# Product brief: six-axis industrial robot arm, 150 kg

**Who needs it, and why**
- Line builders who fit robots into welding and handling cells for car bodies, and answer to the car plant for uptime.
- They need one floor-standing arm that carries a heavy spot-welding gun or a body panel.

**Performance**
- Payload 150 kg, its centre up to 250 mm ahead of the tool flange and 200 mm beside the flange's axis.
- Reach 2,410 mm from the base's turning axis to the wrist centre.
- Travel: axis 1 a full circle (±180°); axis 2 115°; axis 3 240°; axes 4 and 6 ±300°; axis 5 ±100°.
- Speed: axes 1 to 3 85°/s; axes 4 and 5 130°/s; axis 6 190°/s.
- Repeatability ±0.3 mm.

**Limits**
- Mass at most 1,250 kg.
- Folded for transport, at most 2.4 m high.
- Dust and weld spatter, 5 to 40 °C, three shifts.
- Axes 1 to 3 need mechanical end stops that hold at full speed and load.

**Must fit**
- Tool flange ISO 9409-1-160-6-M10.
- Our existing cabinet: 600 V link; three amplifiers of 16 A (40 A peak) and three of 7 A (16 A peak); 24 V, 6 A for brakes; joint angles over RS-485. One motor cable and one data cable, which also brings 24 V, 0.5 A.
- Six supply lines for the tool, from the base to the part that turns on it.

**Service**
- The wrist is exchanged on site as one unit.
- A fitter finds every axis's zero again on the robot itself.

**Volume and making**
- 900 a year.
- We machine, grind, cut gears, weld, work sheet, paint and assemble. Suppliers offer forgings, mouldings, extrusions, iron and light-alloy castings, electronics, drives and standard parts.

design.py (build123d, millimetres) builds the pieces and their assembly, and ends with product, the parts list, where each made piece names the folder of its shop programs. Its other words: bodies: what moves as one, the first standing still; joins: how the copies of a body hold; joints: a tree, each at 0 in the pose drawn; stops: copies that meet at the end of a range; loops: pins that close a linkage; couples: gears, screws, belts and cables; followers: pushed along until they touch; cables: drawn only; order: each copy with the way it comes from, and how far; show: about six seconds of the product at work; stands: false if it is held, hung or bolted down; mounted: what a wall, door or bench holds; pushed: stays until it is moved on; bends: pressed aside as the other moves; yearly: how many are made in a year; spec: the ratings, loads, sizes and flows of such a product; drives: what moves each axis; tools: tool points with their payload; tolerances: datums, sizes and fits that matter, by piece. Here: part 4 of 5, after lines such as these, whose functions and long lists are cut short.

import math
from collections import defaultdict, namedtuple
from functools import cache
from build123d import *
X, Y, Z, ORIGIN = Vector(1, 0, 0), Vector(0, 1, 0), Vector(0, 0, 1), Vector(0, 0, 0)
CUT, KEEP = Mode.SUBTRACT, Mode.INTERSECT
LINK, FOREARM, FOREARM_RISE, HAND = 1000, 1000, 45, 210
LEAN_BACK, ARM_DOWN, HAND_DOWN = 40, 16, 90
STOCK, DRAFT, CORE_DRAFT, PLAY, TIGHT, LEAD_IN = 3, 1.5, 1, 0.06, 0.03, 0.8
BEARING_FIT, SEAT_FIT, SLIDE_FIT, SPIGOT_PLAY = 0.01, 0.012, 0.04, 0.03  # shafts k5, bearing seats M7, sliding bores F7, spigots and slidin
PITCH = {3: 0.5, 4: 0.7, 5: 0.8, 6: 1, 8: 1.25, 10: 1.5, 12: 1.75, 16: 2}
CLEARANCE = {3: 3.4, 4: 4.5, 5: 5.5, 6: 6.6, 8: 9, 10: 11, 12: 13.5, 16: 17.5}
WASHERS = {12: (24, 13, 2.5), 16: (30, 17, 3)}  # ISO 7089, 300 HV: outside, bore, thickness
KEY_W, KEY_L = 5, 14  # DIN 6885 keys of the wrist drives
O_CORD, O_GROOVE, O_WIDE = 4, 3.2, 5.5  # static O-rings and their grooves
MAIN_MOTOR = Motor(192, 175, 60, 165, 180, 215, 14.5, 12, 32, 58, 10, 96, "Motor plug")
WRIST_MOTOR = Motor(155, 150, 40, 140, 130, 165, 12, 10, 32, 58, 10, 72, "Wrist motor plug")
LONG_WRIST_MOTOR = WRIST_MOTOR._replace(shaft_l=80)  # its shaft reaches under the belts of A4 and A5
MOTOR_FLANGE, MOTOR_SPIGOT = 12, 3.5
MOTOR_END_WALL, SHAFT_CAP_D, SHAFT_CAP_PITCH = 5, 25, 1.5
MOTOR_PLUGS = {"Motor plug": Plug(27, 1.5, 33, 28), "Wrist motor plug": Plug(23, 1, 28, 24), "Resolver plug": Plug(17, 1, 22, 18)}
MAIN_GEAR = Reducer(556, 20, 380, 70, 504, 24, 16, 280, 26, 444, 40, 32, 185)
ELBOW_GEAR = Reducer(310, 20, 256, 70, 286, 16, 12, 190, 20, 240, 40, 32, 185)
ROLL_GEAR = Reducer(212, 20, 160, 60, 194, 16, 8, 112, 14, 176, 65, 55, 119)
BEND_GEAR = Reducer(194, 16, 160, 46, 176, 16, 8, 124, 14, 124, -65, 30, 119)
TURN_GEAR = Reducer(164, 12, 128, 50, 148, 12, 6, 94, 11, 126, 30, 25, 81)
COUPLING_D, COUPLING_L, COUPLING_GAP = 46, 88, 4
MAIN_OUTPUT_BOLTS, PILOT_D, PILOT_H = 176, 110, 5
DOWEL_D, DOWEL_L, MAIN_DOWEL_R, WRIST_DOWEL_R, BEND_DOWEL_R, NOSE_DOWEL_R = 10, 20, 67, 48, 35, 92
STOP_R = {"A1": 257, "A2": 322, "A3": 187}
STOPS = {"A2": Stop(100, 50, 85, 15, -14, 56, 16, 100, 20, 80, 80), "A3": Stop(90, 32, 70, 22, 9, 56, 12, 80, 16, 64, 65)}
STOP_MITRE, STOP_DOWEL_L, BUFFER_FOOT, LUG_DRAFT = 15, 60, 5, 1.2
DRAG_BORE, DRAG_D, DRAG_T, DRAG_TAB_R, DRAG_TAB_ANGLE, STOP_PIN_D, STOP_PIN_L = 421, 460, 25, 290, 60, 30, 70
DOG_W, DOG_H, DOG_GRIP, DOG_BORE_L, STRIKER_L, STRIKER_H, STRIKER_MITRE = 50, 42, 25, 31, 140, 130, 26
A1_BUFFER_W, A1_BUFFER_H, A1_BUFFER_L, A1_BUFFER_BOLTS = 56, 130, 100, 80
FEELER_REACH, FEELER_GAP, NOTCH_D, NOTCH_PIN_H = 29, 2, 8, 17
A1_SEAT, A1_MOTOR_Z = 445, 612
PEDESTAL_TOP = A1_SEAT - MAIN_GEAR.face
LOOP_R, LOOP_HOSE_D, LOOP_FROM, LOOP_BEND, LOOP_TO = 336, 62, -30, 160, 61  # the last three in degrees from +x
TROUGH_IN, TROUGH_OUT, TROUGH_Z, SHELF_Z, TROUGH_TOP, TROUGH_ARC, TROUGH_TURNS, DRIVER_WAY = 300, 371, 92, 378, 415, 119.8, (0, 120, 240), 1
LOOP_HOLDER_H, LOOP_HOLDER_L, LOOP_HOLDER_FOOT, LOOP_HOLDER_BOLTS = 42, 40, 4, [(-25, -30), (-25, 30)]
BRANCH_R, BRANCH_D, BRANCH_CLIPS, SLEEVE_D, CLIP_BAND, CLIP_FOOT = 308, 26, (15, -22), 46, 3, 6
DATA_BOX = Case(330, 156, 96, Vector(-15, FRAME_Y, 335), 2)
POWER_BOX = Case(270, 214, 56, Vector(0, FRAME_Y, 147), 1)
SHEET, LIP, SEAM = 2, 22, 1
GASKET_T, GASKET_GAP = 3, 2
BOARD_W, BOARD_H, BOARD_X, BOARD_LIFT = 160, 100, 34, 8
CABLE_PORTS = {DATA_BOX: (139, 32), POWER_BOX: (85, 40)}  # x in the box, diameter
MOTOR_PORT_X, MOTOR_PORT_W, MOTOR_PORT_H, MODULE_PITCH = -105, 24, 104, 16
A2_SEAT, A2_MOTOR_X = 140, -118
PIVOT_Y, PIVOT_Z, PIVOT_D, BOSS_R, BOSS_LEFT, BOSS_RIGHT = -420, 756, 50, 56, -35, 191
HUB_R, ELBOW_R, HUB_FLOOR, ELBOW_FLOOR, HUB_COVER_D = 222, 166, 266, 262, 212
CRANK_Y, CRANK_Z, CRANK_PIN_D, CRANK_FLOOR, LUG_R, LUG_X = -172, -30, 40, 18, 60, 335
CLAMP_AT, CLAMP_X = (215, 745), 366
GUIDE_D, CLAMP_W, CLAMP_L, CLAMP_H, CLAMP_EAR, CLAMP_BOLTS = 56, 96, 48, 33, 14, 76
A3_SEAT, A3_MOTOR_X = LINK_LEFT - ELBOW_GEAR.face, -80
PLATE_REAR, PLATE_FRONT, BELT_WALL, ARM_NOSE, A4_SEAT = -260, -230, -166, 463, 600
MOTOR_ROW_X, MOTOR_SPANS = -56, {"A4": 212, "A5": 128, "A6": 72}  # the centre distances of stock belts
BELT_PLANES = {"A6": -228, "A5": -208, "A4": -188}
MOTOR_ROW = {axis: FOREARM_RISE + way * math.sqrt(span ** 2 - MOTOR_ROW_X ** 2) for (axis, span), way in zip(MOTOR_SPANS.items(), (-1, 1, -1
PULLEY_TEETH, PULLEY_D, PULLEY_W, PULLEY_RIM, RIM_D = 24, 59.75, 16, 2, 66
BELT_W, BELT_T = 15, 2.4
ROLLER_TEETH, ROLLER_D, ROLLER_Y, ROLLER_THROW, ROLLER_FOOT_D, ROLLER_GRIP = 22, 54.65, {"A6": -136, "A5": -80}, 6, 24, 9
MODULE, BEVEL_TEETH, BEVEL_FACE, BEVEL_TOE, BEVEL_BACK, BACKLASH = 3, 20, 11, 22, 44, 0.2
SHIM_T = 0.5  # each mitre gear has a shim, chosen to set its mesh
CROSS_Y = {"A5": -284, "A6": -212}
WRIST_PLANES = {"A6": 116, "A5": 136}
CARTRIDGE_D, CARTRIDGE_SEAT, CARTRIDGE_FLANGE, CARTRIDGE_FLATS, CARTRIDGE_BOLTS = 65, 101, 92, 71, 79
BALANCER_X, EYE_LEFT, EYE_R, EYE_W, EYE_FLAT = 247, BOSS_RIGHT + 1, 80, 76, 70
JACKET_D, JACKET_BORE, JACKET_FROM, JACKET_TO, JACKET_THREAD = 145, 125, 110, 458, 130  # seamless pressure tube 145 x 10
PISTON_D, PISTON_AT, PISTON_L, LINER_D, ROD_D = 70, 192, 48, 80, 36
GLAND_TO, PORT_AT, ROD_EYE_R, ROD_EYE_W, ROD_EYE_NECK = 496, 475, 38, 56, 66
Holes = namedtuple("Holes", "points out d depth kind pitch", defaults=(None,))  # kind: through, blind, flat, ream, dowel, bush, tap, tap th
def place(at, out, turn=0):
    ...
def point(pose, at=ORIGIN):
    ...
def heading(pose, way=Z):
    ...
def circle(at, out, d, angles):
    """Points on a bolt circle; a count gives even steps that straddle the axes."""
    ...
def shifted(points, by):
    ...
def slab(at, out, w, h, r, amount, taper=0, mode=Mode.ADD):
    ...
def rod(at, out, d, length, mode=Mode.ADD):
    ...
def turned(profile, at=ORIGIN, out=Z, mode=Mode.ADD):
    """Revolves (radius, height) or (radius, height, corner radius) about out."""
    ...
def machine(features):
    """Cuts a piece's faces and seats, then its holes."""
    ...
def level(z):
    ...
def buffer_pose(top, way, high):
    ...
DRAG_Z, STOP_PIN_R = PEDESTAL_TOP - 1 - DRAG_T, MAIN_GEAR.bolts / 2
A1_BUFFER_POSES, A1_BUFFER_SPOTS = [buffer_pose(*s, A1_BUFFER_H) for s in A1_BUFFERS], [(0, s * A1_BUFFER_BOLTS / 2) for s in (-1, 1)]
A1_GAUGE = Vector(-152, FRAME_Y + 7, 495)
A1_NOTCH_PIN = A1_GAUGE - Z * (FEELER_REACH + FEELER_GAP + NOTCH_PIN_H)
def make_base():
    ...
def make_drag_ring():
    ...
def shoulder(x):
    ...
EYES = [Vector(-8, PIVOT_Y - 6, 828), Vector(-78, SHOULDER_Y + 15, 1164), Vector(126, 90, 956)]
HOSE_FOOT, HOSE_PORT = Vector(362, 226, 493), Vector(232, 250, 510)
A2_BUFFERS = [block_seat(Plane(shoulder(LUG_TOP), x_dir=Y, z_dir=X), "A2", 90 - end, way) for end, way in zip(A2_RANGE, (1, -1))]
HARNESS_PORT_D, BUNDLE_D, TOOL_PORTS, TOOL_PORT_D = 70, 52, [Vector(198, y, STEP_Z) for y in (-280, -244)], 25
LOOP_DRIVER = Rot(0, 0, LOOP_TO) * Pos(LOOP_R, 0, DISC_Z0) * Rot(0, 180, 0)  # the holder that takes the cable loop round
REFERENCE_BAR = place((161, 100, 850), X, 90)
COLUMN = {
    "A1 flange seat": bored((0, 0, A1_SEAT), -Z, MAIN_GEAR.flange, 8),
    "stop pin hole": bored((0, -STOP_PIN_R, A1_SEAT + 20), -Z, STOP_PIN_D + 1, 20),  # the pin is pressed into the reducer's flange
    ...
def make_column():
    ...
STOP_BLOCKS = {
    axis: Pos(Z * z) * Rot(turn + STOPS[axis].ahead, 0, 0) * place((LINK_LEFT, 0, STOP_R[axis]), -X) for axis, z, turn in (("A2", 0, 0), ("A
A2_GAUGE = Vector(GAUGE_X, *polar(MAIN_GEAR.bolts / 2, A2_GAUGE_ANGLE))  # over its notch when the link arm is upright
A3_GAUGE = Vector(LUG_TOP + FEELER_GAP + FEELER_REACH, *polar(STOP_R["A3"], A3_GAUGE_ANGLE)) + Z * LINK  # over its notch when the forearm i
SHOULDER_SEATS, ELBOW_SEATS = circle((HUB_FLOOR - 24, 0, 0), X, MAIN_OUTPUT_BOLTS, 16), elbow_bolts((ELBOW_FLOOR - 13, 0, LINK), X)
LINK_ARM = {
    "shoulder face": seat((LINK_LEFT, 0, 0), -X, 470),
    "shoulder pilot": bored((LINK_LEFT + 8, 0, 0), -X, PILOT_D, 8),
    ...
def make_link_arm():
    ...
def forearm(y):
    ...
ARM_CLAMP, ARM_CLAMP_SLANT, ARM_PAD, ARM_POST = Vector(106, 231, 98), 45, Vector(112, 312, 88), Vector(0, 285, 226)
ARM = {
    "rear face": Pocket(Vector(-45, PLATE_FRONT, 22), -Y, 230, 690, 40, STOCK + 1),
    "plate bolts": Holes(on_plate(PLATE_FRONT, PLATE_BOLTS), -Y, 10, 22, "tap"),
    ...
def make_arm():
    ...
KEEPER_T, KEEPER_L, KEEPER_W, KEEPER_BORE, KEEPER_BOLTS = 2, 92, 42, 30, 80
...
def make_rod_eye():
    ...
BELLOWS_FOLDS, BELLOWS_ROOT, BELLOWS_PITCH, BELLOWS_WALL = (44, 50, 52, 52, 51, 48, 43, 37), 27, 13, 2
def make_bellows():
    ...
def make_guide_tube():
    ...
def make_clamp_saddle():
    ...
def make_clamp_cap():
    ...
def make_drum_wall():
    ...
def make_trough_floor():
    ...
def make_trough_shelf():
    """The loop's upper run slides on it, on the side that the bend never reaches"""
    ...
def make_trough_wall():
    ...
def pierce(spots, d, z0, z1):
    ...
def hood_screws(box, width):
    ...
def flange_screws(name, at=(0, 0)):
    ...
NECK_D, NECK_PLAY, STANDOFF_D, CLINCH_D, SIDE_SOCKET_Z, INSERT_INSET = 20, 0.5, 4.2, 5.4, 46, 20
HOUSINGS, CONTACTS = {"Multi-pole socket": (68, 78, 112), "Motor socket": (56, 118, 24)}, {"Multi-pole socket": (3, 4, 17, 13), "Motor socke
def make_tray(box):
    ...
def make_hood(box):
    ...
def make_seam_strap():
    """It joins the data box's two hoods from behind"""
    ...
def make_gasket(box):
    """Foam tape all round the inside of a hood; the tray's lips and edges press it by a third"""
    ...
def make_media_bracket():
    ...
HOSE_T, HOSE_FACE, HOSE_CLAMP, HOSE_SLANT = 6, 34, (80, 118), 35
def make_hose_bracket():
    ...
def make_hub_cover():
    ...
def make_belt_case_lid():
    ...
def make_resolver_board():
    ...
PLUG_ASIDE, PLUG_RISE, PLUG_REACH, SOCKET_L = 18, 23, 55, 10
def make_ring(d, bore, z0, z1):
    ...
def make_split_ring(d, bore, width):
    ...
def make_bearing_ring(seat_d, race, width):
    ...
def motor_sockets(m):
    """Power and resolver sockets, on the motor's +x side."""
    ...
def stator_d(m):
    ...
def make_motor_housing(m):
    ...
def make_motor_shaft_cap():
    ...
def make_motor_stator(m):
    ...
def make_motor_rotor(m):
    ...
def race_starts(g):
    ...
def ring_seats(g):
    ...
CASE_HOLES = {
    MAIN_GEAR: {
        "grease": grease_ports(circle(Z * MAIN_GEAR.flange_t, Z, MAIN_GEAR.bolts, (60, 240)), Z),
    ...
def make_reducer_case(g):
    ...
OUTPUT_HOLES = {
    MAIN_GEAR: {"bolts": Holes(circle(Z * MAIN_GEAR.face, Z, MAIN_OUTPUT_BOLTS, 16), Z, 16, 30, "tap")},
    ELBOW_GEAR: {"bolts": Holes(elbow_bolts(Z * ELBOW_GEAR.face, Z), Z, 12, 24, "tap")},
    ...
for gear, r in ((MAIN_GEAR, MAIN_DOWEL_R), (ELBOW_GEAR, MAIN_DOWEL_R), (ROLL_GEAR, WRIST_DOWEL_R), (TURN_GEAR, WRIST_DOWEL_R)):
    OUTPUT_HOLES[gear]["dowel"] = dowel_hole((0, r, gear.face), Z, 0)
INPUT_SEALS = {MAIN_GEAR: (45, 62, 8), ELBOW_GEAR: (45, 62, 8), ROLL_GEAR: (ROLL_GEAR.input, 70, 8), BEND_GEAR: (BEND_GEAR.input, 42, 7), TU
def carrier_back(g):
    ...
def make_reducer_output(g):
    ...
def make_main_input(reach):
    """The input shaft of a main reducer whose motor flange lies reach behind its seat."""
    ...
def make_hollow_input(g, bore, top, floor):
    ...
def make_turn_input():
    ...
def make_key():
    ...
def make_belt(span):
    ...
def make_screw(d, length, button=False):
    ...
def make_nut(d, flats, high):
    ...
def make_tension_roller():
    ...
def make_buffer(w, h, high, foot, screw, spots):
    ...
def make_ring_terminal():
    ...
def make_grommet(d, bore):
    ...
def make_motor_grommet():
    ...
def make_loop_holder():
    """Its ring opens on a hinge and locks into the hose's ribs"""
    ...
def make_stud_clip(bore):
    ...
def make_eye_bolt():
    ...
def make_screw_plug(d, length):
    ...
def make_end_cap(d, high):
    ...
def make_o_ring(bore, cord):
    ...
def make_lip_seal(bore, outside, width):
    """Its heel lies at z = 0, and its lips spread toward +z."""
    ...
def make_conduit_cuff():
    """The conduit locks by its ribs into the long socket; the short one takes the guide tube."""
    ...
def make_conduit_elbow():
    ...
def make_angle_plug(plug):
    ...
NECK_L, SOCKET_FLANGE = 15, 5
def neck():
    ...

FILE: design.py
def make_socket_housing(name):
    """A rectangular connector housing with its flange, locking levers and insert."""
    (w, h, high), (columns, rows, *pitches) = HOUSINGS[name], CONTACTS[name]
    with BuildPart() as p:
        slab(ORIGIN, Z, w + 8, h + 26, 6, SOCKET_FLANGE)
        slab(ORIGIN, Z, w, h, 6, high)
        slab(Z * (high - 8), Z, w - 12, h - 12, 3, 8, mode=CUT)
        for s in (-1, 1):
            slab((0, s * (h / 2 + 1), high - 20), Z, w - 36, 6, 2, 16)
        with Locations(level(high - 8)):
            with GridLocations(*pitches, columns, rows):
                Cylinder(1.5, 6, align=(Align.CENTER, Align.CENTER, Align.MIN))
        slab(ORIGIN, -Z, w - INSERT_INSET - 1, h - INSERT_INSET - 1, 3, NECK_L)
        pierce(flange_screws(name), CLEARANCE[4], 0, SOCKET_FLANGE)
    return p.part


def make_round_socket():
    with BuildPart() as p:
        turned([(0, 0), (21, 0), (21, 6), (16, 6), (16, 16), (19, 16), (19, 32), (17, 34), (12, 34), (12, 24), (0, 24)])
        neck()
    return p.part


def make_data_socket():
    with BuildPart() as p:
        turned([(0, 0), (14, 0), (14, 4), (11.5, 4), (11.5, 19), (10.5, 20), (9.5, 20), (9.5, 10), (0, 10)])
        neck()
    return p.part


def make_air_valve():
    with BuildPart() as p:
        slab(ORIGIN, Z, 46, 70, 5, 46)
        turned([(0, 0), (14, 0), (14, 50), (19, 50), (19, 66, 4), (0, 66)], Z * 24, Y)
        rod((0, -8, 46), Z, 36, 24)
        neck()
    return p.part


PORT_STEM, GAUGE_PORT = [(0, -12), (PORT_D / 2 - 0.5, -12), (PORT_D / 2, -11.5), (PORT_D / 2, 0)], Holes([Vector(22, 0, 26)], X, PORT_D, 13, "tap", PORT_PITCH)


def make_pressure_gauge():
    return make_turned([*PORT_STEM, (11, 0), (11, 14), (30, 16), (32, 18), (32, 44), (29, 44), (29, 42), (0, 42)])


def make_filling_valve():
    with BuildPart() as p:
        turned([*PORT_STEM, (10, 0), (10, 66), (0, 66)])
        slab(Z * 6, Z, 44, 44, 8, 40)
        machine({"gauge": GAUGE_PORT})
    return p.part


def make_valve_cap():
    return make_turned([(10, 46), (19, 46), (19, 82, 4), (0, 82), (0, 66), (10, 66)])


def make_hexagon_fitting(profile, flats, high):
    with BuildPart() as p:
        turned(profile)
        with BuildSketch():
            RegularPolygon(flats / 2, 6, major_radius=False)
        extrude(amount=high)
    return p.part


# ---------------------------------------------------------------- the list of pieces

ORANGE, BLACK, GREY, STEEL, DARK_STEEL = "#d9661a paint", "#17181a paint", "#35363a paint", "steel", "blackened steel"
A356, C45, ALLOY_STEEL, BEARING_STEEL, DC01 = "aluminium A356", "steel C45", "alloy steel 42CrMo4", "bearing steel 100Cr6", "steel DC01"
PIECES, SHAPES = {}, {}


def made(name, material, finish, make, *sizes, **more):
    PIECES[name], SHAPES[name] = {"folder": name.lower().replace(" ", "_"), "material": material, "finish": finish, **more}, (make, sizes)


def bought(name, sold_as, make, *sizes, **more):
    PIECES[name], SHAPES[name] = {"bought": sold_as, **more}, (make, sizes)


def thread(male, d, start, end, pitch=None):
    return {"male": male, "d": d, "pitch": pitch or PITCH[d], "from": list(start), "to": list(end)}


def tapped(features):
    return [thread(False, f.d, p, p - f.out * f.depth, f.pitch) for f in features.values() if isinstance(f, Holes) and "tap" in f.kind for p in f.points]


def stud_thread(z, way):
    return thread(True, STUD_D, Z * (z + way * RELIEF_L), Z * (z + way * STUD_L), STUD_PITCH)


made("Base", "ductile iron", ORANGE, make_base)
made("Drag ring", "structural steel S355", "zinc steel", make_drag_ring)
made("Column", A356, ORANGE, make_column, threads=tapped(COLUMN))
made("Link arm", A356, ORANGE, make_link_arm, threads=tapped(LINK_ARM))
made("Arm", A356, ORANGE, make_arm, threads=tapped(ARM))
made("Motor plate", "aluminium 6061-T6", ORANGE, make_motor_plate)
made("Counterweight", "cast iron", GREY, make_counterweight)
made("Wrist housing", A356, ORANGE, make_wrist_housing, threads=tapped(WRIST_HOUSING))
made("Wrist fork", A356, ORANGE, make_wrist_fork, threads=tapped(WRIST_FORK))
made("Swing housing", A356, ORANGE, make_swing_housing, threads=tapped(SWING_HOUSING))
made("Belt cover", A356, ORANGE, make_belt_cover, threads=tapped(BELT_COVER))
made("Gear cover", A356, ORANGE, make_gear_cover)
made("Coupling", ALLOY_STEEL, STEEL, make_coupling)
for name, shaft in SHAFTS.items():
    made(name, BEARING_STEEL if name == "A6 drive shaft" else ALLOY_STEEL, STEEL, make_shaft, name)
for name in PULLEYS:
    made(name, C45, DARK_STEEL, make_pulley, name)
for name in GEARS:
    made(name, "case-hardening steel 16MnCr5", STEEL, make_mitre_gear, name)
SPACERS = {"Thrust ring": (20, 15.2, 2), "Distance ring": (20, 15.2, 2 + KEEPER_T), "Pivot spacer": (PIVOT_SPACER_D, PIVOT_D + 0.4, PIVOT_SPACER_L), "Timing shim": (60, STUD_D + 1, TIMING_SHIM)}
for name, sizes in SPACERS.items():
    made(name, C45, STEEL, make_spacer, *sizes)
for name in CARTRIDGES:
    made(name, C45, STEEL, make_cartridge, name)
made("Cartridge shim", "stainless steel 304", STEEL, make_cartridge_shim)
made("Tool flange", ALLOY_STEEL, DARK_STEEL, make_tool_flange)
GAUGE_THREAD = thread(True, 8, Z * -2.5, Z * -GAUGE_STUD_L)
made("Gauge cartridge", "stainless steel 303", STEEL, make_gauge_cartridge, threads=[GAUGE_THREAD])
made("Feeler", "stainless steel 303", STEEL, make_feeler)
made("Notch pin", "stainless steel 303", STEEL, make_notch_pin, threads=[GAUGE_THREAD])
made("Gauge bar", "aluminium 6061-T6", "aluminium", make_gauge_bar)
made("Gauge holder", "aluminium 6061-T6", ORANGE, make_gauge_holder)
made("Stop block", C45, ORANGE, make_stop_block, STOPS["A3"], STOP_HOLES["A3"])
made("Cylinder eye", C45, BLACK, make_cylinder_eye, threads=tapped(CYLINDER_EYE))
made("Cylinder bottom", "pressure vessel steel P355", BLACK, make_cylinder_bottom, threads=[stud_thread(EYE_FLAT, -1), *tapped(CYLINDER_BOTTOM)])
made("Jacket", "pressure vessel steel P355", BLACK, make_jacket, threads=[thread(False, JACKET_THREAD, Z * JACKET_TO, Z * (JACKET_TO - 26), 2)])

made("Gland", C45, BLACK, make_gland, threads=[thread(True, JACKET_THREAD, Z * (JACKET_TO - 5), Z * (JACKET_TO - 25), 2), *tapped(GLAND)])
made("Liner", "structural steel S355", STEEL, make_liner)
made("Separator", "cast iron", "cast iron", make_separator)
made("Piston", C45, STEEL, make_piston, threads=[thread(False, STUD_D, Z * ROD_FROM, Z * PISTON_AT, STUD_PITCH)])
made("Piston rod", ALLOY_STEEL, "chrome", make_piston_rod, threads=[stud_thread(ROD_FROM, -1), stud_thread(ROD_TO, 1)])
made("Rod eye", C45, BLACK, make_rod_eye, threads=tapped(ROD_EYE))
made("Pivot pin", ALLOY_STEEL, DARK_STEEL, make_pivot_pin)
made("Crank pin", ALLOY_STEEL, DARK_STEEL, make_crank_pin)
made("Pin cap", C45, DARK_STEEL, make_pin_cap)
made("Bellows", "rubber NBR", "black rubber", make_bellows)
made("Guide tube", "mild steel S235", BLACK, make_guide_tube)
made("Clamp saddle", "aluminium 6063-T6", BLACK, make_clamp_saddle)
made("Clamp cap", "aluminium 6063-T6", BLACK, make_clamp_cap)
made("Drum wall", DC01, BLACK, make_drum_wall)
for kind, case in (("Data", DATA_BOX), ("Power", POWER_BOX)):
    made(f"{kind} box tray", DC01, BLACK, make_tray, case)
    made(f"{kind} box hood", DC01, BLACK, make_hood, case)
made("Seam strap", DC01, BLACK, make_seam_strap)
made("Media bracket", "mild steel S235", BLACK, make_media_bracket)
made("Hose bracket", "mild steel S235", BLACK, make_hose_bracket)
made("Hub cover", DC01, ORANGE, make_hub_cover)
made("Belt case lid", DC01, ORANGE, make_belt_case_lid)
made("Resolver board", "FR4", "green plastic", make_resolver_board)
made("Stop dog", ALLOY_STEEL, DARK_STEEL, make_stop_dog)
made("Striker", "structural steel S355", "zinc steel", make_striker)
made("Bearing keeper", "stainless steel 304", STEEL, make_bearing_keeper)
made("Trough floor", DC01, BLACK, make_trough_floor)
made("Trough wall", DC01, BLACK, make_trough_wall)
made("Trough shelf", DC01, BLACK, make_trough_shelf)
made("A2 stop block", C45, ORANGE, make_stop_block, STOPS["A2"], STOP_HOLES["A2"])

MOTOR_PARTS = ("housing", "stator", "rotor", "brake", "resolver", "bearing")
for kind, m, sold_as, grams in (
    ("Main", MAIN_MOTOR, "AC servomotor 600 V 26 Nm 16 A 3000 rpm, flange FF215, with 24 V brake and resolver", (7000, 8200, 6200, 2200, 400, 350)),
    ("Wrist", WRIST_MOTOR, "AC servomotor 600 V 11 Nm 7 A 3000 rpm, flange FF165, with 24 V brake and resolver", (4200, 3800, 3000, 1300, 400, 200)),
):
    race = m.shaft + 8
    shapes = [(make_motor_housing, m), (make_motor_stator, m), (make_motor_rotor, m), (make_ring, stator_d(m), race + 9, m.body - 42, m.body - 16),
              (make_ring, 90, race + 1, m.body + 6, m.body + 26), (make_ring, 2 * m.shaft + 8, race, 0, 16)]
    for part, shape, g, finish in zip(MOTOR_PARTS, shapes, grams, ("#26272a paint", "copper", STEEL, DARK_STEEL, "aluminium", STEEL)):
        bought(f"{kind} motor {part}", sold_as, *shape, grams=g, finish=finish)
    PIECES[f"{kind} motor housing"]["threads"] = [thread(True, MOTOR_PLUGS[name].thread, at, at + X * SOCKET_L, MOTOR_PLUGS[name].pitch) for name, at in motor_sockets(m).items()]
    PIECES[f"{kind} motor housing"]["threads"].append(thread(False, SHAFT_CAP_D, Z * (m.body + m.cap), Z * (m.body + m.cap - MOTOR_END_WALL), SHAFT_CAP_PITCH))
bought("Long wrist motor rotor", PIECES["Wrist motor rotor"]["bought"], make_motor_rotor, LONG_WRIST_MOTOR, grams=3140, finish=STEEL)
bought("Motor shaft cap", f"screw plug M{SHAFT_CAP_D}x{SHAFT_CAP_PITCH} with captive seal, supplied with the motor", make_motor_shaft_cap,
       material="PA6", finish="#26272a plastic", threads=[thread(True, SHAFT_CAP_D, ORIGIN, Z * -MOTOR_END_WALL, SHAFT_CAP_PITCH)])

REDUCERS = {"Main": MAIN_GEAR, "A3": ELBOW_GEAR, "A4": ROLL_GEAR, "A5": BEND_GEAR, "A6": TURN_GEAR}
SOLD_AS = {kind: f"cycloidal reducer size {g.body}, ratio {g.ratio}, with angular-contact main bearings and lip seals" for kind, g in REDUCERS.items()}
for (kind, g), grams in zip(REDUCERS.items(), ((37000, 42000, 3400, 180), (12000, 19000, 1400, 90), (4600, 10500, 420, 40), (3200, 6000, 420, 40), (2100, 3700, 220, 25))):
    outside = ORANGE if g is ROLL_GEAR else DARK_STEEL
    bought(f"{kind} reducer case", SOLD_AS[kind], make_reducer_case, g, grams=grams[0], finish=outside, threads=tapped(CASE_HOLES[g]))
    bought(f"{kind} reducer output", SOLD_AS[kind], make_reducer_output, g, grams=grams[1], finish=outside if g is ROLL_GEAR else STEEL, threads=tapped(OUTPUT_HOLES[g]))
    bought(f"{kind} reducer bearing", SOLD_AS[kind], make_ring, g.carrier + 2 * g.race, g.carrier, 0, g.race, grams=grams[2], finish="chrome")
    bought(f"{kind} reducer seal", SOLD_AS[kind], make_ring, g.carrier + 2 * g.race, g.carrier, 0, 6, grams=grams[3], finish="brown rubber", material="rubber FKM")
for axis, kind, reach in (("A1", "Main", A1_MOTOR_Z - A1_SEAT), ("A2", "Main", A2_SEAT - A2_MOTOR_X), ("A3", "A3", A3_SEAT - A3_MOTOR_X)):
    bought(f"{axis} reducer input", SOLD_AS[kind], make_main_input, reach, grams=12 * (reach - 65), finish=STEEL)
bought("A4 reducer input", SOLD_AS["A4"], make_hollow_input, ROLL_GEAR, 40, 16, 16, grams=600, finish=STEEL)
bought("A5 reducer input", SOLD_AS["A5"], make_hollow_input, BEND_GEAR, 15, 10, -34.5, grams=320, finish=STEEL)
bought("A6 reducer input", SOLD_AS["A6"], make_turn_input, grams=800, finish=STEEL)

BEARINGS = {  # bore, race, outside, width, what it is sold as
    "6005": (25, 32, 47, 12, "BEARING 6005"), "6008": (40, 49, 68, 15, "ball bearing 6008"),  # open: these two run in oil
    "6005-2RS": (25, 32, 47, 12, "sealed, greased ball bearing 6005-2RS"), "6202": (15, 21.4, 35, 11, "sealed, greased ball bearing 6202-2RS"),
    "61910": (50, 57, 72, 12, "ball bearing 61910-2RS"), "61813": (65, 71, 85, 10, "ball bearing 61813-2RS"),
    "3005": (25, 32, 47, 16, "double-row angular-contact ball bearing 3005-2RS"), "3007": (35, 44, 62, 20, "double-row angular-contact ball bearing 3007-2RS"),
    "SL045010": (PIVOT_D, 66, EYE_BEARING_D, EYE_BEARING_W, "sealed double-row cylindrical roller bearing SL045010-PP"),
}
for size, (bore, race, outside, width, sold_as) in BEARINGS.items():
    more = {} if sold_as.isupper() else {"material": BEARING_STEEL, "finish": STEEL}
    bought(f"Bearing {size} inner ring", sold_as, make_bearing_ring, bore, race, width, **more)
    bought(f"Bearing {size} outer ring", sold_as, make_bearing_ring, outside, race + PLAY, width, **more)
CUP_OVERSIZE = 0.04  # a drawn cup takes its size from its N6 seat
for size, bore, outside, width in (("HK1516-2RS", 15, STEADY_D + CUP_OVERSIZE, STEADY_W), ("NK40x20", CRANK_PIN_D, ROD_EYE_BORE, ROD_NEEDLE_W)):
    bought(f"Needle bearing {size}", f"needle roller bearing {size}", make_ring, outside, bore + SLIDE_FIT, 0, width, material=BEARING_STEEL, finish=STEEL)
for d, (floor, edge, t) in CIRCLIPS.items():
    bought(f"Circlip {d}", f"circlip DIN {471 if floor < d else 472} {d}x{t}", make_split_ring, max(floor, edge), min(floor, edge), t, material="spring steel", finish=DARK_STEEL, flexible=True)
for bore, outside in ((25, 35), (50, 62)):
    bought(f"Shim ring {bore}", f"shim ring DIN 988 {bore}x{outside}x{SHIM_T}", make_spacer, outside - 0.2, bore + 0.2, SHIM_T, material=DC01, finish=STEEL)
# A belt pulls 305 N at rated and 611 N at peak torque; this grade bears about 1,000 N.
BELT_SPANS = {**{f"{axis} motor belt": span for axis, span in MOTOR_SPANS.items()}, **{f"{axis} wrist belt": -y for axis, y in CROSS_Y.items()}}
for name, span in BELT_SPANS.items():
    bought(name, f"high-power toothed belt HTD {8 * (span // 4 + PULLEY_TEETH)}-8M-{BELT_W}, aramid cord", make_belt, span, material="rubber CR", finish="black rubber")
O_RINGS = {"bottom": 63.5, "stud": 35, "jacket": 118.5, "cartridge": 58.5}
for at, bore in O_RINGS.items():  # the counterbalance's rings are hard, so that its pressure doesn't force them into their gaps
    bought(f"O-ring {bore:.0f}", f"ORING {bore}x{O_CORD}" + ("" if at == "cartridge" else " NBR 90 Shore A"), make_o_ring, bore, O_CORD, material="rubber NBR")
HYDRAULIC_SEALS = {"Piston seal": PISTON_SEAL, "Rod seal": ROD_SEAL, "Rod wiper": WIPER, "Outer separator seal": OUTER_SEAL, "Inner separator seal": INNER_SEAL}
for name, (*sizes, _) in HYDRAULIC_SEALS.items():
    kind = "wiper ring" if "wiper" in name else "fabric-backed lip seal for 400 bar"
    bought(name, f"hydraulic {kind}, {'x'.join(map(str, sizes))}", make_lip_seal, *sizes, material="rubber NBR", finish="black rubber")
GUIDE_BANDS = {"Piston": (PISTON_D - 2 * BAND_T, PISTON_D - 0.1), "Rod": (ROD_D, ROD_D + 2 * BAND_T), "Separator": (JACKET_BORE - 2 * BAND_T, JACKET_BORE - 0.1)}
for name, (bore, outside) in GUIDE_BANDS.items():
    bought(f"{name} guide band", f"bronze-filled PTFE guide strip {BAND_W}x{BAND_T}, cut to length", make_split_ring, outside, bore, BAND_W, material="PTFE", finish="brown plastic", flexible=True)
SHAFT_SEALS = [(CRANK_PIN_D, ROD_EYE_BORE, ROD_EYE_SEAL), (15, 21, 3), (15, 30, 7), (35, 50, 7), (CARTRIDGE_D, 85, 8), *sorted(set(INPUT_SEALS.values()))]
for bore, outside, width in SHAFT_SEALS:
    bought(f"Shaft seal {bore}x{outside}", f"radial shaft seal {bore}x{outside}x{width}", make_lip_seal, bore, outside + 0.08, width, material="rubber FKM", finish="brown rubber")
bought("Key", f"parallel key DIN 6885 A {KEY_W}x{KEY_W}x{KEY_L}", make_key, material=C45, finish=STEEL)
DOWELS = {"Dowel": (DOWEL_D, 40), "Short dowel": (DOWEL_D, DOWEL_L), "Cover dowel": (COVER_DOWEL_D, DOWEL_L)}
for name, (d, length) in DOWELS.items():
    bought(name, f"ISO2338 {d}x{length}", make_ring, d + SEAT_FIT, 0, 0, length)
bought("Stop pin", f"hardened dowel pin ISO 8734 A {STOP_PIN_D}x{STOP_PIN_L}", make_ring, STOP_PIN_D + SEAT_FIT, 0, 0, STOP_PIN_L, material=BEARING_STEEL, finish=STEEL)
bought("Dowel bush", f"hardened dowel bush {BUSH_D}x{CLEARANCE[16]}x{BUSH_L}", make_ring, BUSH_D + TIGHT, CLEARANCE[16], -BUSH_L / 2, BUSH_L / 2, material=BEARING_STEEL, finish=STEEL)
for d, (outside, bore, t) in WASHERS.items():
    bought(f"Washer M{d}", f"ISO7089 M{d}", make_spacer, outside, bore, t, finish=ORANGE if d == 12 else DARK_STEEL)
STOP_PIECES = {"A2": ("A2 stop block", "A2 stop dowel", "A2 buffer"), "A3": ("Stop block", "Stop dowel", "Buffer")}
for axis, kilojoules, grams in (("A2", 2.4, 500), ("A3", 1, 220)):
    stop, (_, pin, buffer) = STOPS[axis], STOP_PIECES[axis]
    bought(pin, f"hardened dowel pin ISO 8734 A {stop.dowel}x{STOP_DOWEL_L}", make_ring, stop.dowel + SEAT_FIT, 0, 0, STOP_DOWEL_L, material=BEARING_STEEL, finish=STEEL)
    bought(buffer, f"polyurethane block buffer {stop.w}x{stop.buffer_h}x{stop.buffer_l}, 95 Shore A, {kilojoules} kJ, on a steel foot",
           make_buffer, stop.w, stop.buffer_h, stop.buffer_l, BUFFER_FOOT, 8, [(0, 0)], grams=grams, finish="#b9772f plastic")
bought("A1 buffer", f"polyurethane block buffer {A1_BUFFER_W}x{A1_BUFFER_H}x{A1_BUFFER_L}, 90 Shore A, 3 kJ, on a steel foot",
       make_buffer, A1_BUFFER_W, A1_BUFFER_H, A1_BUFFER_L, BUFFER_FOOT, 8, A1_BUFFER_SPOTS, grams=1090, finish="#b9772f plastic")
PAD_SPOTS = [(s * PAD_BOLTS / 2, 0) for s in (-1, 1)]
bought("Buffer pad", f"polyurethane buffer strip {PAD_L}x{PAD_W}x{PAD_T} on a steel foot", make_buffer, PAD_L, PAD_W, PAD_T, PAD_GRIP, 5, PAD_SPOTS, grams=50, finish="#b9772f plastic")
bought("Nut M8", "ISO4032 M8", make_nut, 8, 13, 6.8)
bought("Lock nut M20", "ISO4035 M20x1.5", make_nut, 20, 30, 10)
bought("E-clip", f"DIN6799 {E_CLIP_D}", make_spacer, 6, E_CLIP_D, E_CLIP_T)
bought("Feeler spring", "compression spring 0.4x4.6, 12 long", make_spacer, 4.6, 3.8, E_CLIPS_AT[1] - GAUGE_FLOOR, grams=0.1, finish=STEEL)
bought("Clinch nut", "CLINCH M4", make_turned, [(2, -0.9), (CLINCH_D / 2, -0.9), (CLINCH_D / 2, 0), (3.95, 0), (3.95, 2), (2, 2)])
bought("Keeper washer", "large washer DIN 9021 6.4", make_ring, 18, 6.4, 0, 1.6, grams=3, finish="zinc steel")
bought("Earth stud", "STUD M6x12", make_ring, 6, 0, 0, 12, finish=BLACK)
bought("Nut M6", "ISO4032 M6", make_nut, 6, 10, 5.2)
bought("Earth lug", "ring terminal DIN 46234 6-6", make_ring_terminal, material="copper", finish="zinc steel")
bought("End washer", "shaft end washer 30x6.4x2", make_spacer, 30, 6.4, 2, material=C45, finish="zinc steel")
bought("Shaft sleeve", "ground distance sleeve 25x30x20", make_ring, 30, 25 + SLIDE_FIT, 0, WRIST_PLANES["A5"] - WRIST_PLANES["A6"], material=BEARING_STEEL, finish=STEEL)
bought("Tension roller", f"eccentric toothed idler HTD 8M, {ROLLER_TEETH} teeth", make_tension_roller, material=BEARING_STEEL, finish=STEEL)
bought("Roller sleeve", f"distance sleeve {ROLLER_FOOT_D}x9x20", make_ring, ROLLER_FOOT_D, CLEARANCE[8], 0, WRIST_PLANES["A5"] - WRIST_PLANES["A6"], material=C45, finish="zinc steel")
for kind, case in (("Data", DATA_BOX), ("Power", POWER_BOX)):
    bought(f"{kind} box gasket", f"self-adhesive EPDM foam tape {LIP}x{GASKET_T}, cut to length", make_gasket, case, material="foam", finish="black rubber")
for kind, case, bundle in (("Data", DATA_BOX, 19), ("Power", POWER_BOX, 25)):
    bought(f"{kind} grommet", f"clamping cable grommet {CABLE_PORTS[case][1]}/{bundle}", make_grommet, CABLE_PORTS[case][1], bundle, material="rubber NBR", finish="black rubber")
bought("Motor grommet", f"clamping cable grommet {MOTOR_PORT_W}x{MOTOR_PORT_H} for six leads", make_motor_grommet, material="rubber NBR", finish="black rubber")
bought("Loop holder", "hinged holder for corrugated hose NW 52", make_loop_holder, material="PA6-GF30", finish="black plastic")
for bore in (BRANCH_D, SLEEVE_D):
    bought(f"Cable clip {bore}", f"hinged cable clip {bore} with stud M8", make_stud_clip, bore, material=DC01, finish="zinc steel", threads=[thread(True, 8, ORIGIN, Z * -10)])
bought("Harness grommet", f"clamping cable insert {HARNESS_PORT_D}/{BUNDLE_D}", make_ring, HARNESS_PORT_D + 1, BUNDLE_D, 0, 20, material="rubber NBR", finish="black rubber")
bought("Tool line grommet", f"clamping cable insert {TOOL_PORT_D}/18", make_ring, TOOL_PORT_D + 1, 18, 0, 20, material="rubber NBR", finish="black rubber")
bought("Standoff", f"STANDOFF M3x{BOARD_LIFT}", make_turned, [(1.5, 0), (STANDOFF_D / 2, 0), (STANDOFF_D / 2, BOARD_LIFT), (1.5, BOARD_LIFT)])
bought("Eye bolt", "lifting eye bolt DIN 580 M16", make_eye_bolt, grams=280, finish=ORANGE, threads=[thread(True, 16, ORIGIN, Z * -27)])
PLUGS = {"Oil plug": (16, 1.5, 12), "Port plug": (PORT_D, PORT_PITCH, 12), "Grease plug": (10, 1, 8)}  # thread, pitch, length
for name, (d, pitch, length) in PLUGS.items():
    bought(name, f"screw plug DIN 908 M{d}x{pitch} with captive seal", make_screw_plug, d, length, material=C45, finish="zinc steel", threads=[thread(True, d, ORIGIN, Z * -length, pitch)])
bought("Inspection plug", "domed cover plug M16x1.5", make_turned, [(0, -10), (7.5, -10), (8, -9.5), (8, 0), (22, 0), (20, 6, 5), (0, 8)],
       material="PA6", finish=ORANGE, threads=[thread(True, 16, ORIGIN, Z * -10, 1.5)])
for name, d, high in (("Sealing cap", 17, 6), ("End cap", 47, 7)):
    bought(name, f"rubber end cap {d}x{high}", make_end_cap, d, high, material="rubber NBR", finish="black rubber")
for (name, plug), rating in zip(MOTOR_PLUGS.items(), ("power, 3 + PE + 2, 630 V 45 A", "power, 3 + PE + 2, 630 V 30 A", "signal, 8 poles, 60 V 3 A")):
    bought(name, f"keyed angle plug M{plug.thread} for servomotors, {rating}", make_angle_plug, plug,
           grams=5 * plug.nut, finish="zinc steel", threads=[thread(False, plug.thread, ORIGIN, Z * SOCKET_L, plug.pitch)])
bought("Multi-pole socket", "heavy-duty multi-pole connector 690 V 40 A in a bulkhead housing with gasket", make_socket_housing, "Multi-pole socket", grams=900, finish="#55585a paint")
bought("Motor socket", "modular motor connector, six modules of 3 + PE + 2, 690 V 40 A, in a bulkhead housing with gasket", make_socket_housing, "Motor socket", grams=420, finish="#a9afb8 paint")
bought("Data socket", "keyed round data connector M23, 24 V 2 A, for bulkheads", make_data_socket, grams=70, finish="zinc steel")
bought("Round socket", "bulkhead coupling for tool lines", make_round_socket, grams=170, finish="zinc steel")
bought("Air valve", "bulkhead air regulator 10 bar", make_air_valve, grams=380, finish="#a9afb8 paint")
for name in ("Data socket", "Round socket", "Air valve"):
    PIECES[name]["threads"] = [thread(True, NECK_D, ORIGIN, Z * -NECK_L, 1.5)]
PORT_THREAD, FILLER = thread(True, PORT_D, ORIGIN, Z * -12, PORT_PITCH), "oil filling valve 300 bar with swivelling gauge port and cap"
bought("Pressure gauge", "pressure gauge EN 837-1, 63 mm, 400 bar, M12x1.5", make_pressure_gauge, grams=210, finish="chrome", threads=[PORT_THREAD])
bought("Filling valve", FILLER, make_filling_valve, grams=560, finish=DARK_STEEL, threads=[PORT_THREAD, thread(True, 20, Z * 46, Z * 66, 1.5), *tapped({"gauge": GAUGE_PORT})])
bought("Valve cap", FILLER, make_valve_cap, grams=30, finish="yellow plastic", threads=[thread(False, 20, Z * 46, Z * 66, 1.5)])
bought("Gas valve", "nitrogen charging valve M12x1.5 with a 250 bar burst disc", make_hexagon_fitting, [*PORT_STEM, (7, 0), (7, 14, 2), (0, 14)], 19, 7, grams=35, finish="zinc steel", threads=[PORT_THREAD])
bought("Bonded seal", "bonded seal 12.7x19x1.5, steel and NBR", make_ring, 19, 12.7, 0, BONDED_T, grams=2, finish="zinc steel")
for name, sold_as, head in (("Grease nipple", "DIN 71412 A", [(2.3, 6), (3.2, 8), (2, 10), (0, 10)]), ("Flush nipple", "DIN 3405 A", [(3, 3), (0, 3)])):
    bought(name, f"grease nipple {sold_as} M6", make_hexagon_fitting, [(0, -5.5), (NIPPLE_D / 2, -5.5), (NIPPLE_D / 2, 1), *head], 7, 3, grams=3, finish="zinc steel", threads=[thread(True, NIPPLE_D, ORIGIN, Z * -5.5)])
bought("Conduit cuff", "end sleeve for corrugated conduit NW 48", make_conduit_cuff, material="PA6", finish="black plastic")
bought("Conduit elbow", "flanged elbow for corrugated conduit NW 48", make_conduit_elbow, material="PA6", finish="black plastic")
bought("Hose clip", "stepless hose clip 68", make_ring, 69.6, 67.8, 0, 9, material="stainless steel 304", finish=STEEL)
bought("Rod clip", "stepless hose clip 40", make_ring, 41.5, 2 * (ROD_R - 0.1 + BELLOWS_WALL), 0, 9, material="stainless steel 304", finish=STEEL)

# ---------------------------------------------------------------- places, bodies and order of assembly

FLOOR = Location()
ELBOW_POSE = LINK_POSE * Pos(0, 0, LINK)
ARM_POSE = ELBOW_POSE * Rot(-LEAN_BACK - ARM_DOWN, 0, 0)
FORK_POSE = ARM_POSE * Pos(forearm(FOREARM))
SWING_POSE = FORK_POSE * Rot(-HAND_DOWN, 0, 0)
BALANCER_SLOPE = math.degrees(math.atan2(CRANK.Z - PIVOT_Z, CRANK.Y - PIVOT_Y))
BALANCER_POSE = Pos(PIVOT) * Rot(BALANCER_SLOPE - 90, 0, 0)
SHAFT_LINE = ARM_POSE * place(forearm(0), Y)
HALF_TOOTH = 180 / BEVEL_TEETH
MOTOR_POSES = {
    "A1": place(Z * A1_MOTOR_Z, Z, 180), "A2": place(shoulder(A2_MOTOR_X), -X), "A3": ARM_POSE * place(X * A3_MOTOR_X, -X, 90),
    **{axis: ARM_POSE * place((MOTOR_ROW_X, PLATE_REAR, z), -Y, 180) for axis, z in MOTOR_ROW.items()},
}
DISC_CLAMP = place(HOSE_FOOT + Vector(HOSE_FACE - CLAMP_H, *HOSE_CLAMP), -X, HOSE_SLANT)
ELBOW_CLAMP = ARM_POSE * place(ARM_CLAMP, X, ARM_CLAMP_SLANT)
LOOP_ANCHOR = Rot(0, 0, LOOP_FROM) * Pos(LOOP_R, 0, TROUGH_Z + SHEET)
LINK_CLAMPS = [LINK_POSE * place((CLAMP_X + CLAMP_H, 0, z), X) for z in CLAMP_AT]

PLACES, BODIES, JOINS, JOINTS, COUPLES, NAMED = defaultdict(list), defaultdict(list), [], [], [], {}

def fit(name, body, *poses):
    """Places copies of a piece on a body and gives their names."""
    names = [f"{name}-{len(PLACES[name]) + k + 1}" for k in range(len(poses))]
    PLACES[name] += poses
    BODIES[body] += names
    return names


def put(names, pose, travel, way=Z):
    return {"put": names, "from": list(heading(pose, way)), "travel": travel}


def mount(name, body, pose, travel, way=Z, on=None, join="press"):
    """One piece that comes in along its own axis; on: the copy that it is joined to."""
    names = fit(name, body, pose)
    if on:
        JOINS.append([names[0], on, join])
    return put(names, pose, travel, way)


def last(name):
    return f"{name}-{len(PLACES[name])}"


def aside(name, steps, pose, travel, way=Z):
    return [{"group": name, "steps": steps}, put([f"@{name}"], pose, travel, way)]


def several(name, body, pose, points, out, travel, turn=0):
    return put(fit(name, body, *[pose * place(p, out, turn) for p in points]), pose, travel, out)


def screws(d, length, body, pose, points, out, button=False, finish=None):
    name = f"{'Button screw' if button else 'Painted screw' if finish else 'Screw'} M{d}x{length}"
    bought(name, f"{'ISO7380' if button else 'ISO4762'} M{d}x{length}", make_screw, d, length, button, finish=finish or (DARK_STEEL if d > 12 else "zinc steel"))
    return several(name, body, pose, points, out, length + 5)


def screws_in(holes, grip, length, body, pose, **look):
    return screws(holes.d, length, body, pose, shifted(holes.points, holes.out * grip), holes.out, **look)


def hinge(name, on, moves, pose, way=Z, **more):
    JOINTS.append({"name": name, "type": "hinge", "on": on, "moves": moves, "at": list(pose.position), "axis": list(heading(pose, way)), **more})


def bearing(size, pose, shaft, shaft_body, housing, housing_body, travel, way=Z):
    """shaft, housing: the copies that its rings are pressed to; None for a ring that slides into place."""
    inner, outer = fit(f"Bearing {size} inner ring", shaft_body, pose), fit(f"Bearing {size} outer ring", housing_body, pose)
    JOINS.extend([*ring, mate, "press"] for ring, mate in ((inner, shaft), (outer, housing)) if mate)
    return put(inner + outer, pose, travel, way)


def key(body, pose, d, z):
    return mount("Key", body, pose * Pos(d / 2, 0, z), 8, X)


def dowel(hole, body, pose, on, name="Short dowel"):
    length = DOWELS[name][1]
    step = several(name, body, pose, shifted(hole.points, hole.out * -length / 2), hole.out, length)
    JOINS.extend([copy, on, "press"] for copy in step["put"])
    return step


def bolts_with_washers(d, length, body, pose, seats, out, **look):
    return [several(f"Washer M{d}", body, pose, seats, out, 30), screws(d, length, body, pose, shifted(seats, out * WASHERS[d][2]), out, **look)]


def shaft_seal(bore, outside, body, heel, on, travel=12, way=Z):
    """heel: the pose of its back; the lips look along z, toward the oil or grease."""
    return mount(f"Shaft seal {bore}x{outside}", body, heel, travel, way, on)


def gauge(axis, body, pose):
    """A zeroing gauge."""
    steps = [{"put": fit("Gauge cartridge", body, pose)}, mount("Feeler spring", body, pose * Pos(Z * GAUGE_FLOOR), GAUGE_HEAD)]
    feeler = {"put": fit("Feeler", body, pose)}
    lower, upper = [mount("E-clip", body, pose * Pos(Z * z), 6, X) for z in E_CLIPS_AT]
    return aside(f"{axis} gauge", [*steps, *aside(f"{axis} feeler", [feeler, upper], pose, 45), lower], pose, FEELER_REACH + 2)


def buffers(axis, seats, body, pose):
    stop, (*_, name) = STOPS[axis], STOP_PIECES[axis]
    poses = [pose * buffer_pose(*s, stop.buffer_h) for s in seats]
    return [step for at in poses for step in (mount(name, body, at, 10), {**screws(8, 16, body, at, [Z * BUFFER_FOOT], Z), "travel": stop.buffer_l + 15})]


def grease_plugs(holes, body, pose):
    return [several("Grease plug", body, pose, f.points, f.out, 14) for name, f in holes.items() if name.startswith("grease")]


def reducer(axis, kind, pose, case_body, output_body, input_body, output_pose=None, input_pose=None, screw_l=45, finish=None):
    """The steps that make a reducer ready on the bench, and those that fasten it. The input of A1 to A3 comes with its motor."""
    g, output_pose = REDUCERS[kind], output_pose or pose
    names = fit(f"{kind} reducer case", case_body, pose)
    names += fit(f"{kind} reducer bearing", case_body, *[pose * Pos(Z * z) for z in race_starts(g)])
    names += fit(f"{kind} reducer seal", case_body, *[pose * Pos(Z * z) for z in (-g.body_l, g.flange_t - 6)])
    names += fit(f"{axis} reducer input", input_body, input_pose or pose) if axis in MOTOR_ROW else []
    output, = fit(f"{kind} reducer output", output_body, output_pose)
    COUPLES.append({"follows": input_body, "drive": axis, "ratio": -g.ratio, "between": [f"{axis} reducer input-1", output], "unit": True})
    bench = [{"put": [*names, output]}, shaft_seal(*INPUT_SEALS[g][:2], output_body, pose * Pos(Z * carrier_back(g)), output, 100, -Z), *grease_plugs(OUTPUT_HOLES[g], output_body, output_pose)]
    if g is not BEND_GEAR:
        bench.append(dowel(OUTPUT_HOLES[g]["dowel"], output_body, output_pose, output))
    seats = [q for q in ring_seats(g) if axis != "A1" or math.hypot(q.X, q.Y + STOP_PIN_R) > DOG_L / 2]  # the stop dog has longer screws
    return bench, [screws(g.screw, screw_l, case_body, pose, seats, Z, finish=finish), *grease_plugs(CASE_HOLES[g], case_body, pose)]


def fitted_reducer(axis, kind, pose, travel, *bodies, **more):
    bench, fasteners = reducer(axis, kind, pose, *bodies, **more)
    return [*aside(f"{axis} reducer", bench, pose, travel), *fasteners]


def motor(axis, body, reach=0):
    """A motor, with its pulley or with coupling and reducer input shrunk on, against an anvil under the shaft's rear end; then the cap shuts that way.
    reach: from its flange to the reducer's seat."""
    (kind, m), pose, rotor = ("Main", MAIN_MOTOR) if reach else ("Wrist", WRIST_MOTOR), MOTOR_POSES[axis], f"{axis} rotor"
    names = [n for part in MOTOR_PARTS if part != "rotor" for n in fit(f"{kind} motor {part}", body, pose)]
    names += fit(f"{kind} motor bearing", body, pose * Pos(Z * (m.body - 16)))
    shaft, = fit("Long wrist motor rotor" if axis in ("A4", "A5") else f"{kind} motor rotor", rotor, pose)
    NAMED[axis] = [last(f"{kind} motor stator"), shaft]
    hub, at = ("Coupling", COUPLING_GAP) if reach else (f"{axis} motor pulley", COUPLING_GAP - PULLEYS[f"{axis} motor pulley"].start)
    hinge(rotor, body, rotor, pose, -Z)
    steps = [{"put": [*names, shaft]}, mount(hub, rotor, pose * place(Z * -at, -Z), 90, on=shaft)]
    if reach:
        steps.append(mount(f"{axis} reducer input", rotor, pose * place(Z * -reach, -Z), 40, on=last(hub)))
    steps.append(mount("Motor shaft cap", body, pose * Pos(Z * (m.body + m.cap)), 10))
    return [*aside(f"{axis} motor", steps, pose, reach + 110), screws(m.screw, 30 if reach else 25, body, pose, circle(Z * MOTOR_FLANGE, Z, m.bolts, 4), Z)]


def plug_poses(axis):
    """Power and resolver plug; their leads leave along the plug's x."""
    return {name: MOTOR_POSES[axis] * place(at, X, 180 if axis == "A2" else -90) for name, at in motor_sockets(WRIST_MOTOR if axis in MOTOR_ROW else MAIN_MOTOR).items()}


def plugs(axis, body):
    return put([copy for name, pose in plug_poses(axis).items() for copy in fit(name, body, pose)], MOTOR_POSES[axis], SOCKET_L + 1, X)


def belt(name, body, start, end, out, travel):
    pose = Location(Plane(start, x_dir=end - start, z_dir=out))
    return mount(name, body, pose, travel)


def clinch_nuts(sheet, body, pose, spots, z):
    step = several("Clinch nut", body, pose, [Vector(*s, z) for s in spots], -Z, 6)
    JOINS.extend([name, sheet, "press"] for name in step["put"])
    return step


def panel(layout, sheet, body, pose, t):
    """Connectors in a sheet of thickness t: rectangular ones on four screws, round ones with a lock nut."""
    steps = []
    for name, spots in layout.items():
        socket = several(name, body, pose, [Vector(*s) for s in spots], Z, 30)
        if name in HOUSINGS:
            holes = flange_screws(name, *spots)
            steps += [clinch_nuts(sheet, body, pose, holes, -t), socket, screws(4, 12, body, pose, [Vector(*s, SOCKET_FLANGE) for s in holes], Z, button=True)]
        else:
            steps += [socket, several(f"Lock nut M{NECK_D}", body, pose, [Vector(*s, -t) for s in spots], -Z, 120)]
    return steps


def earth_stud(sheet, body, pose, t):
    """A stud that lies flush in the face of a sheet, with a lug and a nut behind it."""
    stud = pose * place(ORIGIN, -Z, 180 * (body == "base"))
    return [mount("Earth stud", body, stud, 14, -Z, sheet), mount("Earth lug", body, stud * Pos(Z * t), 14), mount("Nut M6", body, stud * Pos(Z * (t + 1)), 14)]


def box_tray(kind, box):
    """A tray with its grommet and the self-clinching nuts for its hood."""
    pose = place(box.at, -Y)
    tray, = fit(f"{kind} box tray", "base", pose)
    nuts = clinch_nuts(tray, "base", pose, hood_screws(box, box.w), box.d - 2 * SHEET - GASKET_GAP)
    return [{"put": [tray]}, nuts, mount(f"{kind} grommet", "base", pose * Pos(X * CABLE_PORTS[box][0]), 20, on=tray)]


def box_hood(kind, pose):
    return [{"put": fit(f"{kind} box hood", "base", pose)}, mount(f"{kind} box gasket", "base", pose, 100, -Z, last(f"{kind} box hood"), "glue")]


def base_and_column():
    base, dog = [{"put": fit("Base", "base", FLOOR)}], place((0, -STOP_R["A1"], A1_SEAT - MAIN_GEAR.flange_t), -Z)
    for at in A1_BUFFER_POSES:
        base += [mount("A1 buffer", "base", at, 10), {**screws(8, 16, "base", at, [Vector(*s, BUFFER_FOOT) for s in A1_BUFFER_SPOTS], Z), "travel": A1_BUFFER_L + 15}]
    ring = [{"put": fit("Drag ring", "drag ring", Pos(Z * DRAG_Z))}, mount("Striker", "drag ring", Pos(0, STOP_R["A1"], DRAG_Z - STRIKER_H), 20, -Z, "Drag ring-1", "weld")]
    base += aside("trailing stop", ring, FLOOR, 210)
    base += [*cable_trough(), several("Notch pin", "base", FLOOR, [A1_NOTCH_PIN], Z, 15)]
    steps = [
        {"put": fit("Column", "column", FLOOR)}, *fitted_reducer("A1", "Main", place(Z * A1_SEAT, -Z, 180), 130, "column", "base", "A1 rotor"),
        mount("Stop pin", "column", place(COLUMN["stop pin hole"].at, -Z), 50, on="Main reducer case-1"),
        mount("Stop dog", "column", dog, 50), screws(16, 70, "column", dog, DOG_BOLTS, Z), mount("Loop holder", "column", LOOP_DRIVER, 30),
        screws_in(COLUMN["loop holder screws"], LOOP_HOLDER_FOOT, 16, "column", FLOOR, button=True),
        put(fit(f"Cable clip {BRANCH_D}", "column", *[place(at, -Z, -a) for at, a in zip(COLUMN["loop clips"].points, BRANCH_CLIPS)]), FLOOR, 15, -Z), *aside("base", base, FLOOR, 80, -Z),
        screws(16, 50, "base", FLOOR, circle(Z * (PEDESTAL_TOP - 25), Z, MAIN_OUTPUT_BOLTS, 16), -Z),
    ]
    return [
        {"group": "foot", "steps": steps}, {"put": ["@foot"]}, *motor("A1", "column", A1_MOTOR_Z - A1_SEAT), plugs("A1", "column"),
        put(fit("Eye bolt", "column", *[place(at, Z, turn) for at, turn in zip(EYES, (90, 90, 0))]), FLOOR, 32), *gauge("A1", "column", place(A1_GAUGE, Z)),
        several("Oil plug", "column", FLOOR, COLUMN["leak plugs"].points, -X, 15), mount("Harness grommet", "column", Pos(HOSE_PORT - Z * 31), 40, on="Column-1"),
        *[mount("Tool line grommet", "column", Pos(at - Z * 20), 25, on="Column-1") for at in TOOL_PORTS], *buffers("A2", A2_BUFFERS, "column", FLOOR),
        mount("Gauge bar", "column", REFERENCE_BAR, 20), screws(6, 25, "column", REFERENCE_BAR, GAUGE_BAR["bolts"].points, Z),
    ]


def shoulder_joint():
    seat_pose, link = place(shoulder(A2_SEAT), X), [{"put": fit("Link arm", "link arm", LINK_POSE)}]
    for axis, (block, pin, _) in STOP_PIECES.items():
        stop, at = STOPS[axis], LINK_POSE * STOP_BLOCKS[axis]
        link += [mount(pin, "link arm", at * Pos(Z * -STOP_DOWEL_L / 2), STOP_DOWEL_L, on="Link arm-1"), mount(block, "link arm", at, 40)]
        link.append(screws(stop.screw, stop.screw_l, "link arm", at, STOP_HOLES[axis]["bolts"].points, Z, finish=ORANGE))
    link += [*gauge("A2", "link arm", LINK_POSE * place(A2_GAUGE, X)), *gauge("A3", "link arm", LINK_POSE * place(A3_GAUGE, X))]
    link.append(screws_in(LINK_ARM["accessory threads"], 0, 12, "link arm", LINK_POSE, button=True))
    return [
        *fitted_reducer("A2", "Main", seat_pose, 130, "column", "link arm", "A2 rotor", output_pose=LINK_POSE * place(X * A2_SEAT, X)),
        several("Notch pin", "column", seat_pose, CASE_HOLES[MAIN_GEAR]["notch pin"].points, Z, 15), *aside("link", link, FLOOR, 90, X),
        *bolts_with_washers(16, 90, "link arm", LINK_POSE, SHOULDER_SEATS, X), mount("Hub cover", "link arm", LINK_POSE * place(X * (HUB_FLOOR - SHEET), X), 140),
        screws_in(LINK_ARM["cover screws"], SHEET, 12, "link arm", LINK_POSE, button=True, finish=ORANGE), *motor("A2", "column", A2_SEAT - A2_MOTOR_X), plugs("A2", "column"),
    ]


def o_ring(at, body, pose, way=Z, travel=30, on=None):
    """on: the copy into whose groove it snaps."""
    return mount(f"O-ring {O_RINGS[at]:.0f}", body, pose, travel, way, on, "snap")


def hydraulic_seal(name, body, pose, lips, travel, at=None):
    seal = HYDRAULIC_SEALS[name]
    return mount(name, body, pose * place(Z * ((at or seal.at) + seal.width * (lips.Z < 0)), lips), travel, lips)


def fitting(pose, *names):
    """A valve, gauge or plug of the counterbalance on its bonded seal."""
    return [mount("Bonded seal", "cylinder", pose, 15), put([copy for name in names for copy in fit(name, "cylinder", pose * Pos(Z * BONDED_T))], pose, 15)]


def cylinder(pose, rod_pose):
    """The pressure vessel with its separator, piston, gland, valves and bellows."""
    ring = lambda at, body, way: o_ring(at, body, (rod_pose if body == "rod" else pose) * Pos(Z * SEALS[at]), way)
    bands = lambda name, body, on, places: [mount(name, body, on * Pos(Z * z), 40, way) for z, way in zip(places, (-Z, Z))]
    filler, drain, gas = (pose * place(h.points[0], h.out) for h in (GLAND["filler port"], GLAND["drain port"], CYLINDER_BOTTOM["gas port"]))
    separator = [{"put": fit("Separator", "separator", pose)}, *bands("Separator guide band", "separator", pose, [SEPARATOR_BAND])]
    separator += [hydraulic_seal(f"{side} separator seal", "separator", pose, lips, 15, at) for lips, at in ((-Z, None), (Z, OIL_SIDE)) for side in ("Outer", "Inner")]
    piston = [{"put": fit("Piston", "rod", rod_pose)}, ring("stud", "rod", Z), hydraulic_seal("Piston seal", "rod", rod_pose, Z, 30), *bands("Piston guide band", "rod", rod_pose, PISTON_BANDS)]
    gland = [{"put": fit("Gland", "cylinder", pose)}, ring("jacket", "cylinder", -Z), *bands("Rod guide band", "cylinder", pose, ROD_BANDS)]
    gland += [hydraulic_seal("Rod seal", "cylinder", pose, -Z, 25), hydraulic_seal("Rod wiper", "cylinder", pose, Z, 10)]
    clips = [mount(name, "rod", pose * Pos(Z * z), 20, way, "Bellows-1", "clamp") for name, z, way in (("Hose clip", GLAND_TO + 8, -Z), ("Rod clip", ROD_TO - 15, Z))]
    JOINS.append(["Bellows-1", "Piston rod-1", "press"])  # its cuffs are stretched over rod and gland, under the clips
    return [
        {"put": fit("Cylinder bottom", "cylinder", pose)}, mount("Jacket", "cylinder", pose, 30, on="Cylinder bottom-1", join="weld"), ring("bottom", "cylinder", Z), mount("Liner", "cylinder", pose, 350),
        *aside("separator", separator, pose, 130), *aside("piston", [*piston, mount("Piston rod", "rod", rod_pose, 50)], pose, 280), *aside("gland", gland, pose, 310),
        *aside("bellows", [{"put": fit("Bellows", "rod", pose)}, *clips], pose, 200), *fitting(gas, "Gas valve"), *fitting(drain, "Port plug"),
        *fitting(filler, "Filling valve", "Valve cap"), *fitting(filler * Pos(Z * BONDED_T) * place(*GAUGE_PORT.points, X), "Pressure gauge"),
    ]


def counterbalance():
    pose, eye = BALANCER_POSE, place((EYE_LEFT, PIVOT_Y, PIVOT_Z), X, BALANCER_SLOPE)
    rod_pose, rod_eye = pose * Pos(Z * (BALANCER_L - round(BALANCER_L))), place(CRANK - X * ROD_EYE_W / 2, X, BALANCER_SLOPE)
    needles = [ROD_EYE_W / 2 + s * (ROD_NEEDLE_W / 2 + 2) - ROD_NEEDLE_W / 2 for s in (-1, 1)]
    steps = [
        *cylinder(pose, rod_pose), mount("Rod eye", "rod", rod_eye, 40, X), mount("Timing shim", "cylinder", pose * Pos(Z * (EYE_FLAT - TIMING_SHIM)), 40, -Z), mount("Cylinder eye", "cylinder", eye, 40, -X),
        *[mount("Needle bearing NK40x20", "rod", rod_eye * Pos(Z * z), ROD_EYE_W, on="Rod eye-1") for z in needles],
        *[mount("Shaft seal 40x50", "rod", rod_eye * place(Z * z, way), 8, -Z, "Rod eye-1") for z, way in ((1, Z), (ROD_EYE_W - 1, -Z))],
        bearing("SL045010", eye * Pos(Z * EYE_BEARING_AT), None, "column", "Cylinder eye-1", "cylinder", 45), mount("Pivot spacer", "column", eye * Pos(Z * (BOSS_RIGHT - EYE_LEFT)), 40, -Z),
        several("Grease nipple", "cylinder", eye, CYLINDER_EYE["nipple"].points, Y, 10), several("Flush nipple", "rod", rod_eye, ROD_EYE["nipple"].points, -Y, 10),
    ]
    caps, crank = [place((PIVOT_END, PIVOT_Y, PIVOT_Z), X), place((BOSS_LEFT + 2, PIVOT_Y, PIVOT_Z), -X)], LINK_POSE * place((LUG_X - 2, CRANK_Y, CRANK_Z), X)
    return [
        {"group": "counterbalance", "steps": steps}, {"put": ["@counterbalance"], "turn": {"at": list(CRANK), "axis": [0, 0, 1], "angle": 2}, "path": [[0, -115, 0], [300, 0, 0]]},
        mount("Pivot pin", "column", caps[0], 340, -Z, "Column-1"), *[step for cap in caps for step in (mount("Pin cap", "column", cap, 20), screws(12, 25, "column", cap, [Z * PIN_CAP_T], Z, finish=BLACK))],
        mount("Crank pin", "link arm", crank, 130), screws(10, 160, "link arm", crank, [Z * 8], Z),
    ]


def on_line(y):
    return SHAFT_LINE * Pos(Z * y)


def shaft_pulley(axis, name, shaft):
    """The pulley on the rear end of a forearm shaft, and its belt."""
    body, y = f"{axis} shaft", BELT_PLANES[axis]
    wheel, edge = mount(name, body, SHAFT_LINE * place(Z * (y + PULLEY_L), -Z), 50, on=f"{shaft}-1"), y + (PULLEY_W + BELT_W) / 2
    COUPLES.append({"follows": f"{axis} rotor", "drive": body, "between": [f"{axis} motor pulley-1", last(name)], "belt": f"{axis} motor belt-1"})
    return wheel, belt(f"{axis} motor belt", "arm", point(ARM_POSE, forearm(edge)), point(ARM_POSE, (MOTOR_ROW_X, edge, MOTOR_ROW[axis])), heading(ARM_POSE, -Y), 70)
